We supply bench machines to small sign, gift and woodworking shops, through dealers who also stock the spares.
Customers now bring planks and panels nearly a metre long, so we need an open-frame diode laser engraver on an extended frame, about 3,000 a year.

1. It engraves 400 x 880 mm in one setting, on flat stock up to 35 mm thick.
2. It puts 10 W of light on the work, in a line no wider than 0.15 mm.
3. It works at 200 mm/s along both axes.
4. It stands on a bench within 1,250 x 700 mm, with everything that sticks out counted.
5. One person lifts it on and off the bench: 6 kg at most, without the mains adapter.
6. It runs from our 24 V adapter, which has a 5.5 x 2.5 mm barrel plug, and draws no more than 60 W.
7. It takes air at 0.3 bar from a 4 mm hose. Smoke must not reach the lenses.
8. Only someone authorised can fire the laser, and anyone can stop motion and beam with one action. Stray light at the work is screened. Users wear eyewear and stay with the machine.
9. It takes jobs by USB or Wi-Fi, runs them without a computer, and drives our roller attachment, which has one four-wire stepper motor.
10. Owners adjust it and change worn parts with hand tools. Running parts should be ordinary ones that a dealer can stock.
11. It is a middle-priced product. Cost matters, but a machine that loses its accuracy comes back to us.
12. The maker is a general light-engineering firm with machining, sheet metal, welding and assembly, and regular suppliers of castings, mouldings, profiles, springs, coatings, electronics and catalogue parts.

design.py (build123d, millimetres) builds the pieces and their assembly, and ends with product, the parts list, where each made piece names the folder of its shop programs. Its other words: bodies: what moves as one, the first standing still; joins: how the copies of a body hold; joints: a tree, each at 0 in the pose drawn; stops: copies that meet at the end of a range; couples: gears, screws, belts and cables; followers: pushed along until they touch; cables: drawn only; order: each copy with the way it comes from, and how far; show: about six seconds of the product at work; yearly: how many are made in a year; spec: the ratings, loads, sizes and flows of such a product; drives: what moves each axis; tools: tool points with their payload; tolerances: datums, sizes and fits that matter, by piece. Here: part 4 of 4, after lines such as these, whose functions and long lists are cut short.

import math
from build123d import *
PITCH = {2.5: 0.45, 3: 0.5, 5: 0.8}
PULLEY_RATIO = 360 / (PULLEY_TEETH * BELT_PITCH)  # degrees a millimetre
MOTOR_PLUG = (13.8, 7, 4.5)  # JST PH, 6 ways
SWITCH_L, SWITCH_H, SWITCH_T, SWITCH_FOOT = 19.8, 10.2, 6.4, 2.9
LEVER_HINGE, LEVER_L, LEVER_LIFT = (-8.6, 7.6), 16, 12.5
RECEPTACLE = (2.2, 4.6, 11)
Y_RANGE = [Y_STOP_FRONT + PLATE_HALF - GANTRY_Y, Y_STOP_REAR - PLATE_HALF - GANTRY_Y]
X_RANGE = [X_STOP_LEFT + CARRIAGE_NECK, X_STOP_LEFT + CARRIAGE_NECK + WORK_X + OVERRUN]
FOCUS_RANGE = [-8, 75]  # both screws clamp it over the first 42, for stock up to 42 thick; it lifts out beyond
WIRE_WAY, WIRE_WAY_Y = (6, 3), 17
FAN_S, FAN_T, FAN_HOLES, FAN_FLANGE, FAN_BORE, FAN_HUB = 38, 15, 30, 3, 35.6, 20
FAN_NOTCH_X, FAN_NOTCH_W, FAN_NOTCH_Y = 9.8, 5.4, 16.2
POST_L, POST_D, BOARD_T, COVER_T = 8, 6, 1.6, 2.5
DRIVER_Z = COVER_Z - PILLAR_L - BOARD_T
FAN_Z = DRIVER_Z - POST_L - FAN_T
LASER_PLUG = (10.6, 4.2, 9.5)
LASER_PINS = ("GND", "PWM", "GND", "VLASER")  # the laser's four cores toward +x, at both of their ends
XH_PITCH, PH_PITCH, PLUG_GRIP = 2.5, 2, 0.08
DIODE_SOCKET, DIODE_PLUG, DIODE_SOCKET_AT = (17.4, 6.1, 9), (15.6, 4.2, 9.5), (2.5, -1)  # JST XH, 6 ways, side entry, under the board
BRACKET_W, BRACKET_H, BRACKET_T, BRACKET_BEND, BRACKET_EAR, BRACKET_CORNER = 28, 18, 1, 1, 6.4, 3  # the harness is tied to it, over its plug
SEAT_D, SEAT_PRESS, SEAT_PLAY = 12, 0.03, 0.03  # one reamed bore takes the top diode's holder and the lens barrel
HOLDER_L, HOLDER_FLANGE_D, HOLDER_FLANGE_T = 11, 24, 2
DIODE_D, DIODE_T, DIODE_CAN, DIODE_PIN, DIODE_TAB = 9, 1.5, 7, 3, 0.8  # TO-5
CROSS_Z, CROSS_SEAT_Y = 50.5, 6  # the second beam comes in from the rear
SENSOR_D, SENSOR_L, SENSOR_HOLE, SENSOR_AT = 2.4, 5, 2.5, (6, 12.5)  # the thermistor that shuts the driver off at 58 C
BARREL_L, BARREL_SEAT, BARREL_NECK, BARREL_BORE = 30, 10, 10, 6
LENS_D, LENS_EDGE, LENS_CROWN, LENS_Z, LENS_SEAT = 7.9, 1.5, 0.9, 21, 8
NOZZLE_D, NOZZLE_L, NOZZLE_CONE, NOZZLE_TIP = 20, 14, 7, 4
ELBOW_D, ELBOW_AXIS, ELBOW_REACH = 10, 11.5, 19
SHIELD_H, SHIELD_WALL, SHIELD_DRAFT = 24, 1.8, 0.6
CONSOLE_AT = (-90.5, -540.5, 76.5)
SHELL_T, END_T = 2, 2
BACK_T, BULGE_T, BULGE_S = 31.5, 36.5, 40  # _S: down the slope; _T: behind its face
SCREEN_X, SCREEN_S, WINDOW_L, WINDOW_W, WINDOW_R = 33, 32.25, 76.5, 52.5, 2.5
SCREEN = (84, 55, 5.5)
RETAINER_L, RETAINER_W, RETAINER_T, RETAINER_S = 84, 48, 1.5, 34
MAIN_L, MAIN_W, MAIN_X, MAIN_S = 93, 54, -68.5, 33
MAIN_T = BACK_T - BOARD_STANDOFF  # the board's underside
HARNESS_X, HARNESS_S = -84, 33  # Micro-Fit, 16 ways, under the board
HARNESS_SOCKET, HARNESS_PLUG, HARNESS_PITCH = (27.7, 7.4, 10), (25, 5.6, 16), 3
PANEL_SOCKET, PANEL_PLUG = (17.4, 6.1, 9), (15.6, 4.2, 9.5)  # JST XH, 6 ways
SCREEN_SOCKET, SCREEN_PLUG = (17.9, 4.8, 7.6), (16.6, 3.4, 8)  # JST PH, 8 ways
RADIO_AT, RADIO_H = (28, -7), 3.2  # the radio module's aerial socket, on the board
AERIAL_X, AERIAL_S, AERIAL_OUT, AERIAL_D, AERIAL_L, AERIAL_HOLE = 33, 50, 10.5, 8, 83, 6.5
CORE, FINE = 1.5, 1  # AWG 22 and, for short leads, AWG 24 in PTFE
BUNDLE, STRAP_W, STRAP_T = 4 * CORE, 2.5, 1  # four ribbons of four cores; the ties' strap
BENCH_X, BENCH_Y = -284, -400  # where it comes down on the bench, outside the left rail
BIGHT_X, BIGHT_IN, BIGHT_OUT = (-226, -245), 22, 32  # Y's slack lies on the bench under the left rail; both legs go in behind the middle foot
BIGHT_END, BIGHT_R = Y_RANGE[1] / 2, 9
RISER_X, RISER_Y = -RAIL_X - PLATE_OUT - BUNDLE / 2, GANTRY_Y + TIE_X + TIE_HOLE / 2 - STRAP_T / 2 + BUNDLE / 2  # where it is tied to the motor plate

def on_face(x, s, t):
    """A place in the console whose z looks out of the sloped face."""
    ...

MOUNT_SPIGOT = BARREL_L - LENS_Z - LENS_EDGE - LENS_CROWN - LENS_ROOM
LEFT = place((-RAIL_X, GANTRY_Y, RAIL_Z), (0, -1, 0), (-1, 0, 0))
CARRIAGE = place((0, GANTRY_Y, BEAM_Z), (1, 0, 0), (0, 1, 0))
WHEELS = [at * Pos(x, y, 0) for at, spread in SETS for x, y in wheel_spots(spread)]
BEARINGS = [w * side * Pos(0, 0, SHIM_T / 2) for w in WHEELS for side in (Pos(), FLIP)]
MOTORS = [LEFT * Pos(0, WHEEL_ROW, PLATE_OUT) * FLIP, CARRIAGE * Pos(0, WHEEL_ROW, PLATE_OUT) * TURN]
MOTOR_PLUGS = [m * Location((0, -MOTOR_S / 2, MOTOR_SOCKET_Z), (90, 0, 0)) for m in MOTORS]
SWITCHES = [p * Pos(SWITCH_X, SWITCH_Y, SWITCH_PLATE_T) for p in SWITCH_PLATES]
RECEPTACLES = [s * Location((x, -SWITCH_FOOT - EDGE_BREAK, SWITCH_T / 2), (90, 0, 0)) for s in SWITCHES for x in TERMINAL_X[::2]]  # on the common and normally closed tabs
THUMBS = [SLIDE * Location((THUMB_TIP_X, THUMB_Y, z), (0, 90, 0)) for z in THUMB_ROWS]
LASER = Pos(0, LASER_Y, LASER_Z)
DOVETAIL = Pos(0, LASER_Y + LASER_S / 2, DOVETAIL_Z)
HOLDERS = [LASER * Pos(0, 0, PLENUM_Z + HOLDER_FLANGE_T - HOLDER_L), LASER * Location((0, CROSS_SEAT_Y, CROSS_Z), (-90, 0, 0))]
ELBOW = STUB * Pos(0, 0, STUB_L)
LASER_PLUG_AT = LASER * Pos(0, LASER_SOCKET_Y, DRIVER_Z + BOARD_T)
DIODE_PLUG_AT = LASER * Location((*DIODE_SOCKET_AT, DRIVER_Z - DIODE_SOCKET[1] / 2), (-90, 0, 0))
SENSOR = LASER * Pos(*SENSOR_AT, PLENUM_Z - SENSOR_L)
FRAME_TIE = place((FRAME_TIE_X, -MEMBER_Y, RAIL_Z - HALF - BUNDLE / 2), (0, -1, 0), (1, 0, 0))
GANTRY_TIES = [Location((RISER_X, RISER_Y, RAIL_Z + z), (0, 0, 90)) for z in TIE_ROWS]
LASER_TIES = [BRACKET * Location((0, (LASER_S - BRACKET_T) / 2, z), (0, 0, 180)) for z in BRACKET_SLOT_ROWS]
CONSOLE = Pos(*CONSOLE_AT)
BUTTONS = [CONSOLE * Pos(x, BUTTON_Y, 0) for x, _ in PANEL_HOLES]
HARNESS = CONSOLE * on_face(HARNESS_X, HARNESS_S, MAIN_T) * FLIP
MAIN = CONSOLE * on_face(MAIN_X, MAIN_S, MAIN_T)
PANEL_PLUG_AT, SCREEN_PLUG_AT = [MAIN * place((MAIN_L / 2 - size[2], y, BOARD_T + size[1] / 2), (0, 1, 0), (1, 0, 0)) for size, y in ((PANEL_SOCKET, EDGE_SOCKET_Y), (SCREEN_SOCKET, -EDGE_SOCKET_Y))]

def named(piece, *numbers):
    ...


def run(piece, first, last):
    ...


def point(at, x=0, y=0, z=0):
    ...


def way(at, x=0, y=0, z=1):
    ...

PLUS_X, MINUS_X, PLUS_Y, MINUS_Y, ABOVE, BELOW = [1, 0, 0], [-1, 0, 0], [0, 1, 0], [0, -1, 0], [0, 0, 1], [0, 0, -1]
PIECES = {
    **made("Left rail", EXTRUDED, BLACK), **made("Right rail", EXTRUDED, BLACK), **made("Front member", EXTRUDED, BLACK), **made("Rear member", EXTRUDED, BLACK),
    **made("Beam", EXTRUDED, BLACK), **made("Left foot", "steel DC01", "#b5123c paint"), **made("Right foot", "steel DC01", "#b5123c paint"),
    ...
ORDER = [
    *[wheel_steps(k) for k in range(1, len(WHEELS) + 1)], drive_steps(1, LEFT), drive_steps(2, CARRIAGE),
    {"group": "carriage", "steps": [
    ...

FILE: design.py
BODIES = {
    "frame": ["Left rail-1"],
    "gantry": ["Beam-1", "Motor plate-1", "Bearing plate-1", "Stop sleeve-1", "Motor-1", "Motor plug-1", "End bearing outer-1", "X belt-1", "Switch plate-2", "Limit switch-2", "Switch screw-2",
               "Switch plate screw-2", *run("Small screw", 10, 11), *run("Beam dowel", 1, 4), *run("Receptacle", 3, 4), *run("Beam screw", 1, 2), *run("Belt washer", 5, 6), *run("Shim", 1, 8), *run("Cable tie", 1, 2),
               *run("Belt pad", 5, 6), *run("Belt nut", 5, 6), *run("Belt screw", 5, 6), *run("Wheel washer", 1, 4),
               *run("Bearing inner", 1, 16), *run("Spacer", 1, 4), *run("Eccentric", 1, 4), *run("Wheel bolt", 1, 8), *run("Wheel nut", 1, 8), *run("Motor screw", 1, 4),
               *run("Bearing screw", 1, 2), *run("Y belt loop", 1, 2)],
    "carriage": ["Carriage rear-1", "Carriage front-1", "Slide base-1", "Stop pin-1", "Motor-2", "Motor plug-2", "X belt loop-1", *run("Shim", 9, 12), *run("Bearing inner", 17, 24), *run("Spacer", 5, 10),
                 *run("Eccentric", 5, 6), *run("Wheel washer", 5, 6), *run("Carriage bolt", 1, 4), *run("Wheel nut", 9, 12), *run("Motor screw", 5, 8), *run("Slide screw", 1, 4)],
    "laser": [*[f"{piece}-1" for piece in ("Laser body", "Dovetail", "Hood", "Cover", "Driver board", "Laser socket", "Laser plug", "Diode socket", "Diode plug", "Fan frame", "Lens barrel", "Focusing lens", "Combiner mount",
                                           "Expander lens", "Combiner", "Window", "Nozzle", "Nozzle screw", "Air stub", "Elbow stud", "Shield", "Wave plate", "Aiming ring", "Key pin", "Thermistor", "Cable bracket")],
              *run("Slide screw", 5, 8), *run("Post", 1, 4), *run("Cover screw", 1, 4), *run("Diode holder", 1, 2), *run("Laser diode", 1, 2), *run("Collimator", 1, 2), *run("Magnet", 1, 8),
              *run("Hood foam", 1, 2), *run("Fan stud", 1, 4), *run("Pillar", 1, 4), *run("Holder screw", 1, 6), *run("Lens cell", 1, 2), *run("Laser tie", 1, 2)],
    "y shaft": ["Motor shaft-1", "Coupler-1", "Cross shaft-1", "End bearing inner-1", *named("Pulley", 1, 3), *named("Set screw", 1, 2, 5, 6, 7, 8)],
    "x shaft": ["Motor shaft-2", "Pulley-2", *named("Set screw", 3, 4)],
    **{f"wheel {k}": [f"Tyre-{k}", *named("Bearing outer", 2 * k - 1, 2 * k)] for k in range(1, len(WHEELS) + 1)},
    "y lever": ["Switch lever-1"], "x lever": ["Switch lever-2"], "lower lock": ["Thumb screw-1"], "upper lock": ["Thumb screw-2"], "fan": ["Fan rotor-1"], "elbow": ["Elbow-1"],
    "power button": ["Power button-1"], "key": ["Key barrel-1"], "stop button": ["Stop button-1"],
}


def joint(name, kind, on, at, axis=None, moves=None, **more):
    return {"name": name, "type": kind, "on": on, "moves": moves or name, "at": point(at), "axis": axis or way(at), **more}


JOINTS = [
    joint("y", "slide", "frame", LEFT, PLUS_Y, "gantry", range=Y_RANGE),
    joint("x", "slide", "gantry", CARRIAGE, PLUS_X, "carriage", range=X_RANGE),
    joint("focus", "slide", "carriage", DOVETAIL, ABOVE, "laser", range=FOCUS_RANGE, comes_out=True, after={"lower lock": 180, "upper lock": 180}, holds_by=["Thumb screw-2", "Dovetail-1"]),
    *[joint(name, "screw", "carriage", at, pitch=PITCH[3], range=[0, 20 * 360], comes_out=True) for name, at in zip(("lower lock", "upper lock"), THUMBS)],
    joint("y shaft", "hinge", "gantry", MOTORS[0]), joint("x shaft", "hinge", "carriage", MOTORS[1]),
    *[joint(f"wheel {k}", "hinge", "gantry" if k <= 8 else "carriage", at) for k, at in enumerate(WHEELS, 1)],
    *[joint(name, "hinge", on, at * Pos(*LEVER_HINGE, SWITCH_T / 2), BELOW, range=[0, LEVER_LIFT]) for name, on, at in zip(("y lever", "x lever"), ("frame", "gantry"), SWITCHES)],
    joint("fan", "hinge", "laser", LASER * Pos(0, 0, FAN_Z)), joint("elbow", "hinge", "laser", ELBOW, holds_by=["Elbow-1", "Elbow stud-1"]),
    joint("power button", "slide", "frame", BUTTONS[0], BELOW, range=[0, 1.5]), joint("key", "hinge", "frame", BUTTONS[1], range=[0, 90]),
    joint("stop button", "slide", "frame", BUTTONS[2], BELOW, range=[0, 3]),
]

# Set screws, studs, lens cells, motor screws, slide screws and the M2.5 screws go in with medium threadlocker; the wheel nuts lock by their inserts.
JOINS = [
    *[[f"Bearing outer-{n}", f"Tyre-{(n + 1) // 2}", "press"] for n in range(1, len(BEARINGS) + 1)],
    *[[f"Pad-{n}", foot, "glue"] for n, foot in enumerate(("Left foot-1", "Right foot-1", "Right foot-2", "Left foot-2"), 1)],
    *[[f"{a}-{n}", f"{b}-{n}", how] for n in (1, 2) for a, b, how in (("Base pad", "Middle base", "glue"), ("Laser diode", "Diode holder", "glue"))],
    ["Lens barrel-1", "Laser body-1", "press"], ["Key pin-1", "Laser body-1", "press"], ["Diode holder-2", "Laser body-1", "glue"], ["Thermistor-1", "Laser body-1", "glue"],
    ["Wave plate-1", "Diode holder-1", "glue"],
    ["Combiner mount-1", "Lens barrel-1", "press"], ["Focusing lens-1", "Lens barrel-1", "glue"], ["Combiner-1", "Combiner mount-1", "glue"], ["Expander lens-1", "Combiner mount-1", "glue"],
    ["End bearing inner-1", "Cross shaft-1", "press"],  # a push fit by hand
    *[[f"Beam dowel-{n}", "Beam-1", "press"] for n in range(1, 5)], *[[f"Hood foam-{n}", "Cover-1", "glue"] for n in (1, 2)],
    *[[f"Magnet-{n}", "Laser body-1" if n <= 4 else "Shield-1", "glue"] for n in range(1, 9)], *[[f"Magnet-{n}", f"Magnet-{n + 4}", "magnet"] for n in range(1, 5)],
    # Plugs and receptacles hold by their sprung contacts and latches, and come off by hand
    *[[f"{use} plug-1", f"{use} socket-1", "press"] for use in ("Laser", "Diode", "Harness", "Panel", "Screen")],
    *[[f"Motor plug-{n}", f"Motor-{n}", "press"] for n in (1, 2)], *[[f"Receptacle-{n}", f"Limit switch-{(n + 1) // 2}", "press"] for n in range(1, 5)],
    *[[f"{use} socket-1", "Driver board-1", "solder"] for use in ("Laser", "Diode")],
    ["Frame tie-1", "Front member-1", "tie"], *[[f"{tie}-{n}", holder, "tie"] for tie, holder in (("Cable tie", "Motor plate-1"), ("Laser tie", "Cable bracket-1")) for n in (1, 2)],
    *[[f"{use} socket-1", "Main board-1", "solder"] for use in ("USB-A", "USB-C", "Supply", "Roller", "Harness", "Panel", "Screen")],
    *[[f"{size} {use} standoff-{n}", sheet, "press"] for size in ("Short", "Long") for use, sheet in (("board", "Rear shell-1"), ("screen", "Retainer-1")) for n in (1, 2)],  # self-clinching
    ["Stop pin-1", "Carriage front-1", "press"], ["Screen foam-1", "Retainer-1", "glue"], ["Screen-1", "Screen foam-1", "glue"],
]


def bends(route):
    """Where the straights and bends of a route meet, as (body, point, heading, across). A route lists (body, corner, radius); a ribbon bends about its width.
    A radius of 0 marks a tie, in which it lies straight and square; before a negative one it twists the other way round."""
    stations, across, corners = [], Vector(1, 1, 1), [Vector(corner) for _, corner, _ in route]
    for (body, _, radius), a, b, c in zip(route[1:], corners, corners[1:], corners[2:]):
        come, go = (b - a).normalized(), (c - b).normalized()
        axis = come.cross(go).normalized() if radius else max(map(Vector, (PLUS_X, PLUS_Y, ABOVE)), key=lambda side: abs(side.dot(across)))
        reach = abs(radius) * math.tan(math.radians(come.get_angle(go)) / 2) or STRAP_W / 2
        across = axis if axis.dot(across) * (radius or 1) > 0 else -axis
        stations += [(body, b - come * reach, come, across), (body, b + go * reach, go, across)]
    return stations


def ribbon(d, starts, corners, ends, layer=0, shift=0, finish="black rubber", alone=()):
    """Cores side by side. starts and ends are (body, places) of their contacts, z the way that a wire leaves each; they are joined in the order listed.
    layer and shift place them in a bundle along corners; alone lists the corners after they have left it."""
    middle = [sum((at.position for at in places), Vector()) / len(places) for _, places in (starts, ends)]
    stations = bends([(starts[0], middle[0], 0), *corners, *alone, (ends[0], middle[1], 0)])
    stations = [(body, spot + (across * shift + heading.cross(across) * layer) * d * (n < 2 * len(corners)), heading, across) for n, (body, spot, heading, across) in enumerate(stations)]
    cores = sorted(zip(starts[1], ends[1]), key=lambda core: core[0].position.dot(stations[0][3]))
    return [{"d": d, "finish": finish, "through": [
        [starts[0], point(first), way(first)],
        *[[body, point(Pos(spot + across * (k - (len(cores) - 1) / 2) * d)), point(Pos(heading))] for body, spot, heading, across in stations],
        [ends[0], point(last), way(last, z=-1)]]} for k, (first, last) in enumerate(cores)]


def contacts(at, top, pitch, ways, row=0):
    return [at * Pos(pitch * (k - (ways - 1) / 2), row, top) for k in range(ways)]


def link(d, a, b, radius):
    """A jumper between two lugs in the console."""
    return ribbon(d, ("frame", [a]), [("frame", point(lug, z=2 * radius), radius) for lug in (a, b)], ("frame", [b]), finish="red rubber")


def in_laser(radius, *corners):
    return [("laser", point(LASER, *corner), radius) for corner in corners]


def in_console(radius, *corners):
    return [("frame", point(CONSOLE * on_face(*corner)), radius) for corner in corners]


HARNESS_ROWS = [contacts(HARNESS, 1 + HARNESS_PLUG[2], HARNESS_PITCH, 8, row) for row in (-HARNESS_PITCH / 2, HARNESS_PITCH / 2)]
ROUND_FOOT = [("frame", (CONSOLE_AT[0] + HARNESS_X, -499, 15), 9), ("frame", point(FRAME_TIE, y=1.5, z=12), 9), ("frame", point(FRAME_TIE), 0), ("frame", point(FRAME_TIE, y=1.5, z=-11), 5),
              ("frame", (-223, -527, 16), 9)]
ON_BENCH = [("frame", (x, y, BUNDLE / 2), radius) for x, y, radius in (
    (BENCH_X, BENCH_Y, 10 * BIGHT_R), (BENCH_X, BIGHT_IN, -BIGHT_R), (BIGHT_X[0], BIGHT_IN, BIGHT_R), (BIGHT_X[0], BIGHT_END, BIGHT_R),
    (BIGHT_X[1], BIGHT_END, BIGHT_R), (BIGHT_X[1], BIGHT_OUT, BIGHT_R))] + [("frame", (BENCH_X, BIGHT_OUT, BUNDLE / 2 + CORE), BIGHT_R)]
TO_GANTRY = [*ROUND_FOOT, ("frame", (-287, -527, 16), 9), *ON_BENCH, ("gantry", (-293, RISER_Y, 33), 14), ("gantry", (RISER_X, RISER_Y, 84), 14), *[("gantry", point(tie), 0) for tie in GANTRY_TIES]]
TO_LASER = [*TO_GANTRY, ("gantry", (RISER_X, RISER_Y, 135.5), 12), ("carriage", (60, 21, 135.5), 12), ("carriage", (60, 21, 238), 22), ("carriage", (-3, 17, 235), 22)]
BEFORE_BRACKET, BEHIND_BRACKET = [[("laser", point(tie, y=side * (BRACKET_T + CORE) / 2, z=rise), radius)
                                   for tie, rise, radius in ((LASER_TIES[1], top, 22), (LASER_TIES[1], 0, 0), (LASER_TIES[0], 0, 0), (LASER_TIES[0], foot, 5))]
                                  for side, top, foot in ((1, 50, -3.5), (-1, 48, -8))]
MOTOR_WAYS = [[contacts(at, MOTOR_PLUG[1], PH_PITCH, 6)[k] for k in (0, 2, 3, 5)] for at in MOTOR_PLUGS]
SWITCH_WAYS = [at * Pos(0, 0, RECEPTACLE[2]) for at in RECEPTACLES]
PANEL_WAYS = contacts(PANEL_PLUG_AT, 1 + PANEL_PLUG[2], XH_PITCH, 6)[::-1]
PANEL_LUGS = [at * Location((side * x, 0, z), (140, 0, 0)) for at, x, z in zip(BUTTONS, (2.5, 2.5, 3.5), (-22, -22, -29)) for side in (-1, 1)]
LAMP_LUGS = [BUTTONS[0] * Location((0, y, -22), (140, 0, 0)) for y in (-3.2, 3.2)]
DIODE_WAYS = contacts(DIODE_PLUG_AT, 1 + DIODE_PLUG[2], XH_PITCH, 6)
DIODE_PINS = [at * Pos(side * 1.27, 0, HOLDER_L + DIODE_PIN) for at in HOLDERS[:1] for side in (-1, 1)] + [LASER * Pos(side * 1.2, WIRE_WAY_Y + 0.6, CROSS_Z + 0.3) for side in (-1, 1)]
NOTCH_Y, UNDER_DRIVER, OVER_DIODE = FAN_NOTCH_Y + 1.7, DRIVER_Z - DIODE_SOCKET[1] / 2, FAN_Z - 3

# Supply: 24 V 6 A from the adapter, through the barrel socket and a 4 A fuse. Full load is 2.5 A.
#   24 V switched (3 A): through the stop button's closed contact (panel plug 1, 2) to the stepper drivers, and by a jumper on through the key (panel plug 4)
#   to a transistor that feeds the laser only while the controller holds it on: it opens at the end of a job, on a tilt, in a reset and when the machine is off.
#   5 V 1 A from the buck converter ahead of the stop button: the USB-A socket, the buzzer, the power button's lamp (panel plug 3) and the 3.3 V regulator.
#   3.3 V 0.6 A: controller, screen, memory, tilt sensor and the stepper drivers' logic.
# Power button (panel plug 5, 6): it starts the buck converter, which the controller then holds on until the button is pressed again.
# Y motor, X motor and roller socket: a 2 A chopper driver each, set to 1.2 A; Y and X have four cores each in the harness.
# Laser: four cores in the harness, in the order of LASER_PINS (24 V 1.3 A). Its own board gives 3 A to both diodes in series while the pulse is high,
#   and 24 V 0.1 A to the fan; the thermistor in the body stops the diodes at 58 C. Diode plug: fan 1, 2; thermistor 3, 4; cathode 5; anode 6.
# Limit switches: two cores each, normally closed, to inputs with pull-ups. No brakes, no encoders.
# USB-A and USB-C: a TVS array on each data pair, and a TVS on each of USB-C's two CC lines.
# The loop over the carriage is the slack for X. The bight on the bench is the slack for Y: the gantry passes 7 over it, and draws it out on its way to the rear.
CABLES = [
    *ribbon(CORE, ("frame", HARNESS_ROWS[0][:4]), [*TO_GANTRY, ("gantry", (RISER_X, RISER_Y, 156), 14), ("gantry", point(MOTOR_PLUGS[0], z=64), 14)], ("gantry", MOTOR_WAYS[0][::-1]), 1.5),
    *ribbon(CORE, ("frame", HARNESS_ROWS[0][4:]), TO_LASER, ("laser", contacts(LASER_PLUG_AT, 1 + LASER_PLUG[2], XH_PITCH, len(LASER_PINS))), -0.5, alone=BEFORE_BRACKET),
    *ribbon(CORE, ("frame", HARNESS_ROWS[1][4:]), TO_LASER, ("carriage", MOTOR_WAYS[1][::-1]), 0.5, alone=[*BEHIND_BRACKET, ("carriage", point(MOTOR_PLUGS[1], z=72), 22)]),
    *ribbon(CORE, ("frame", HARNESS_ROWS[1][:2]), [*TO_GANTRY, ("gantry", (RISER_X, RISER_Y, 128), 6), ("gantry", (-272, -3, 118), 6)], ("gantry", SWITCH_WAYS[2:][::-1]), -1.5, -1),
    *ribbon(CORE, ("frame", HARNESS_ROWS[1][2:4]), [*ROUND_FOOT, ("frame", (-276, -527, 16), 9), ("frame", (-276, -524, 62), 9)], ("frame", SWITCH_WAYS[:2][::-1]), -1.5, 1),
    *[core for way_out, lug in zip(PANEL_WAYS, [*PANEL_LUGS[:3], LAMP_LUGS[1], *PANEL_LUGS[4:]])
      for core in ribbon(1.2, ("frame", [way_out]), [("frame", (lug.position.X, *point(way_out)[1:]), 4)], ("frame", [lug]), finish="red rubber")],
    *link(1.2, PANEL_LUGS[4], PANEL_LUGS[3], 4), *link(0.5, PANEL_LUGS[0], LAMP_LUGS[0], 1.5),
    *ribbon(0.8, ("frame", contacts(SCREEN_PLUG_AT, 1 + SCREEN_PLUG[2], PH_PITCH, 8)), in_console(6, (SCREEN_X, RETAINER_S + 5, MAIN_T - 4)),
            ("frame", contacts(CONSOLE * on_face(SCREEN_X, RETAINER_S + 5, SHELL_T + SCREEN[2]) * Rot(180, 0, -90), 0, 0.8, 8)), finish="grey rubber"),
    *ribbon(1.1, ("frame", [CONSOLE * on_face(AERIAL_X, AERIAL_S, BULGE_T - SHELL_T - 6)]), in_console(4, (AERIAL_X, AERIAL_S - 1, 15), (MAIN_X + RADIO_AT[0], MAIN_S - RADIO_AT[1], 15)),
            ("frame", [MAIN * Pos(*RADIO_AT, BOARD_T + RADIO_H)])),
    *ribbon(FINE, ("laser", DIODE_WAYS[5:]), in_laser(3.3, (10.9, NOTCH_Y, UNDER_DRIVER), (10.9, NOTCH_Y, OVER_DIODE - 1), (3, 0, OVER_DIODE)), ("laser", DIODE_PINS[1:2]), finish="red rubber"),
    *ribbon(FINE, ("laser", DIODE_PINS[:1]), in_laser(3.3, (-1.27, 0, OVER_DIODE), (-1.2, WIRE_WAY_Y + 0.6, OVER_DIODE)), ("laser", DIODE_PINS[2:3]), finish="red rubber"),
    *ribbon(FINE, ("laser", DIODE_PINS[3:]), in_laser(3.3, (1.2, WIRE_WAY_Y + 0.6, OVER_DIODE - 3), (9.7, 5, OVER_DIODE - 3), (9.7, NOTCH_Y, OVER_DIODE - 3), (9.7, NOTCH_Y, UNDER_DRIVER)), ("laser", DIODE_WAYS[4:5])),
    *ribbon(0.5, ("laser", contacts(SENSOR, SENSOR_L, 0.6, 2)), in_laser(1.5, (*SENSOR_AT, FAN_Z - 1.7), (10.2, FAN_NOTCH_Y + 0.6, FAN_Z - 1.7), (10.2, FAN_NOTCH_Y + 0.6, UNDER_DRIVER)), ("laser", DIODE_WAYS[2:4])),
    *ribbon(0.8, ("laser", [LASER * Pos(x, NOTCH_Y - 0.3, FAN_Z + FAN_T / 2) for x in (7.7, 8.5)]), in_laser(3, (8.1, NOTCH_Y - 0.1, UNDER_DRIVER)), ("laser", DIODE_WAYS[:2]), finish="blue rubber"),
]

product = {
    "name": "Open-frame laser engraver, 10 W, 400 x 880",
    "yearly": 3000,
    "pieces": PIECES,
    "bodies": BODIES,
    "joins": JOINS,
    # Press fits alone hold the lens barrel in the body and the combiner's mount in the barrel.
    "tolerances": {"Lens barrel": {"features": [{"at": [(SEAT_D + SEAT_PRESS) / 2, 0, BARREL_SEAT / 2], "size": "js7"}, {"at": [LENS_SEAT / 2, 0, BARREL_L - MOUNT_SPIGOT / 2], "size": "H7"}]},
                   "Combiner mount": {"features": [{"at": [(LENS_SEAT + SEAT_PRESS) / 2, 0, -MOUNT_SPIGOT / 2], "size": "js7"}]}},
    "joints": JOINTS,
    "stops": [{"joint": "y", "at": Y_RANGE[0], "between": ["Motor plate-1", "Switch plate-1"]}, {"joint": "y", "at": Y_RANGE[1], "between": ["Motor plate-1", "Right foot-2"]},
              {"joint": "x", "at": X_RANGE[0], "between": ["Carriage rear-1", "Switch plate-2"]}, {"joint": "x", "at": X_RANGE[1], "between": ["Carriage rear-1", "Stop sleeve-1"]},
              {"joint": "focus", "at": FOCUS_RANGE[0], "between": ["Dovetail-1", "Stop pin-1"]}],
    # The motor turns the shaft and the axis follows; Pulley-3 runs on the right belt as Pulley-1 does on the left
    "couples": [{"follows": "y shaft", "drive": "y", "ratio": PULLEY_RATIO, "between": ["Pulley-1", "Y belt loop-1"], "belt": "Y belt loop-1"},
                {"follows": "x shaft", "drive": "x", "ratio": -PULLEY_RATIO, "between": ["Pulley-2", "X belt loop-1"], "belt": "X belt loop-1"},
                *[{"follows": f"wheel {k}", "drive": "y" if k <= 8 else "x", "friction": True, "between": [f"Tyre-{k}", ("Left rail-1", "Right rail-1", "Beam-1")[(k - 1) // 4]]}
                  for k in range(1, len(WHEELS) + 1)]],
    "followers": [{"joint": "y lever", "between": ["Switch lever-1", "Motor plate-1"], "toward": -1}, {"joint": "x lever", "between": ["Switch lever-2", "Carriage rear-1"], "toward": -1}],
    "drives": [{"joint": "y", "by": ["Motor-1", "Motor shaft-1"], "rated": 33, "peak": 66, "speed": 200, "brake": False},
               {"joint": "x", "by": ["Motor-2", "Motor shaft-2"], "rated": 26, "peak": 66, "speed": 200, "brake": False}],
    "tools": [{"on": "Nozzle-1", "at": point(LASER, z=-SHIELD_H - 5), "payload_kg": 0}],
    "cables": CABLES,
    "order": ORDER,
    "show": [{"move": {"x": -150, "y": -300}, "seconds": 1.5}, {"light": True, "move": {"x": 150}, "seconds": 1.5, "steady": True}, {"move": {"y": 300}, "seconds": 3, "steady": True},
             {"move": {"x": -150}, "seconds": 1.5, "steady": True}, {"move": {"x": 0, "y": 0}, "seconds": 1.5}],
    "spec": {"grams": 5180, "volts": 24, "watts": 60, "size": [601.5, None, 178],
             "flows": [{"of": "air", "bar": 0.3, "in": point(ELBOW, ELBOW_REACH - 2, 0, ELBOW_AXIS), "out": point(LASER, z=3 - NOZZLE_L - NOZZLE_CONE), "bore": 2}]},
}
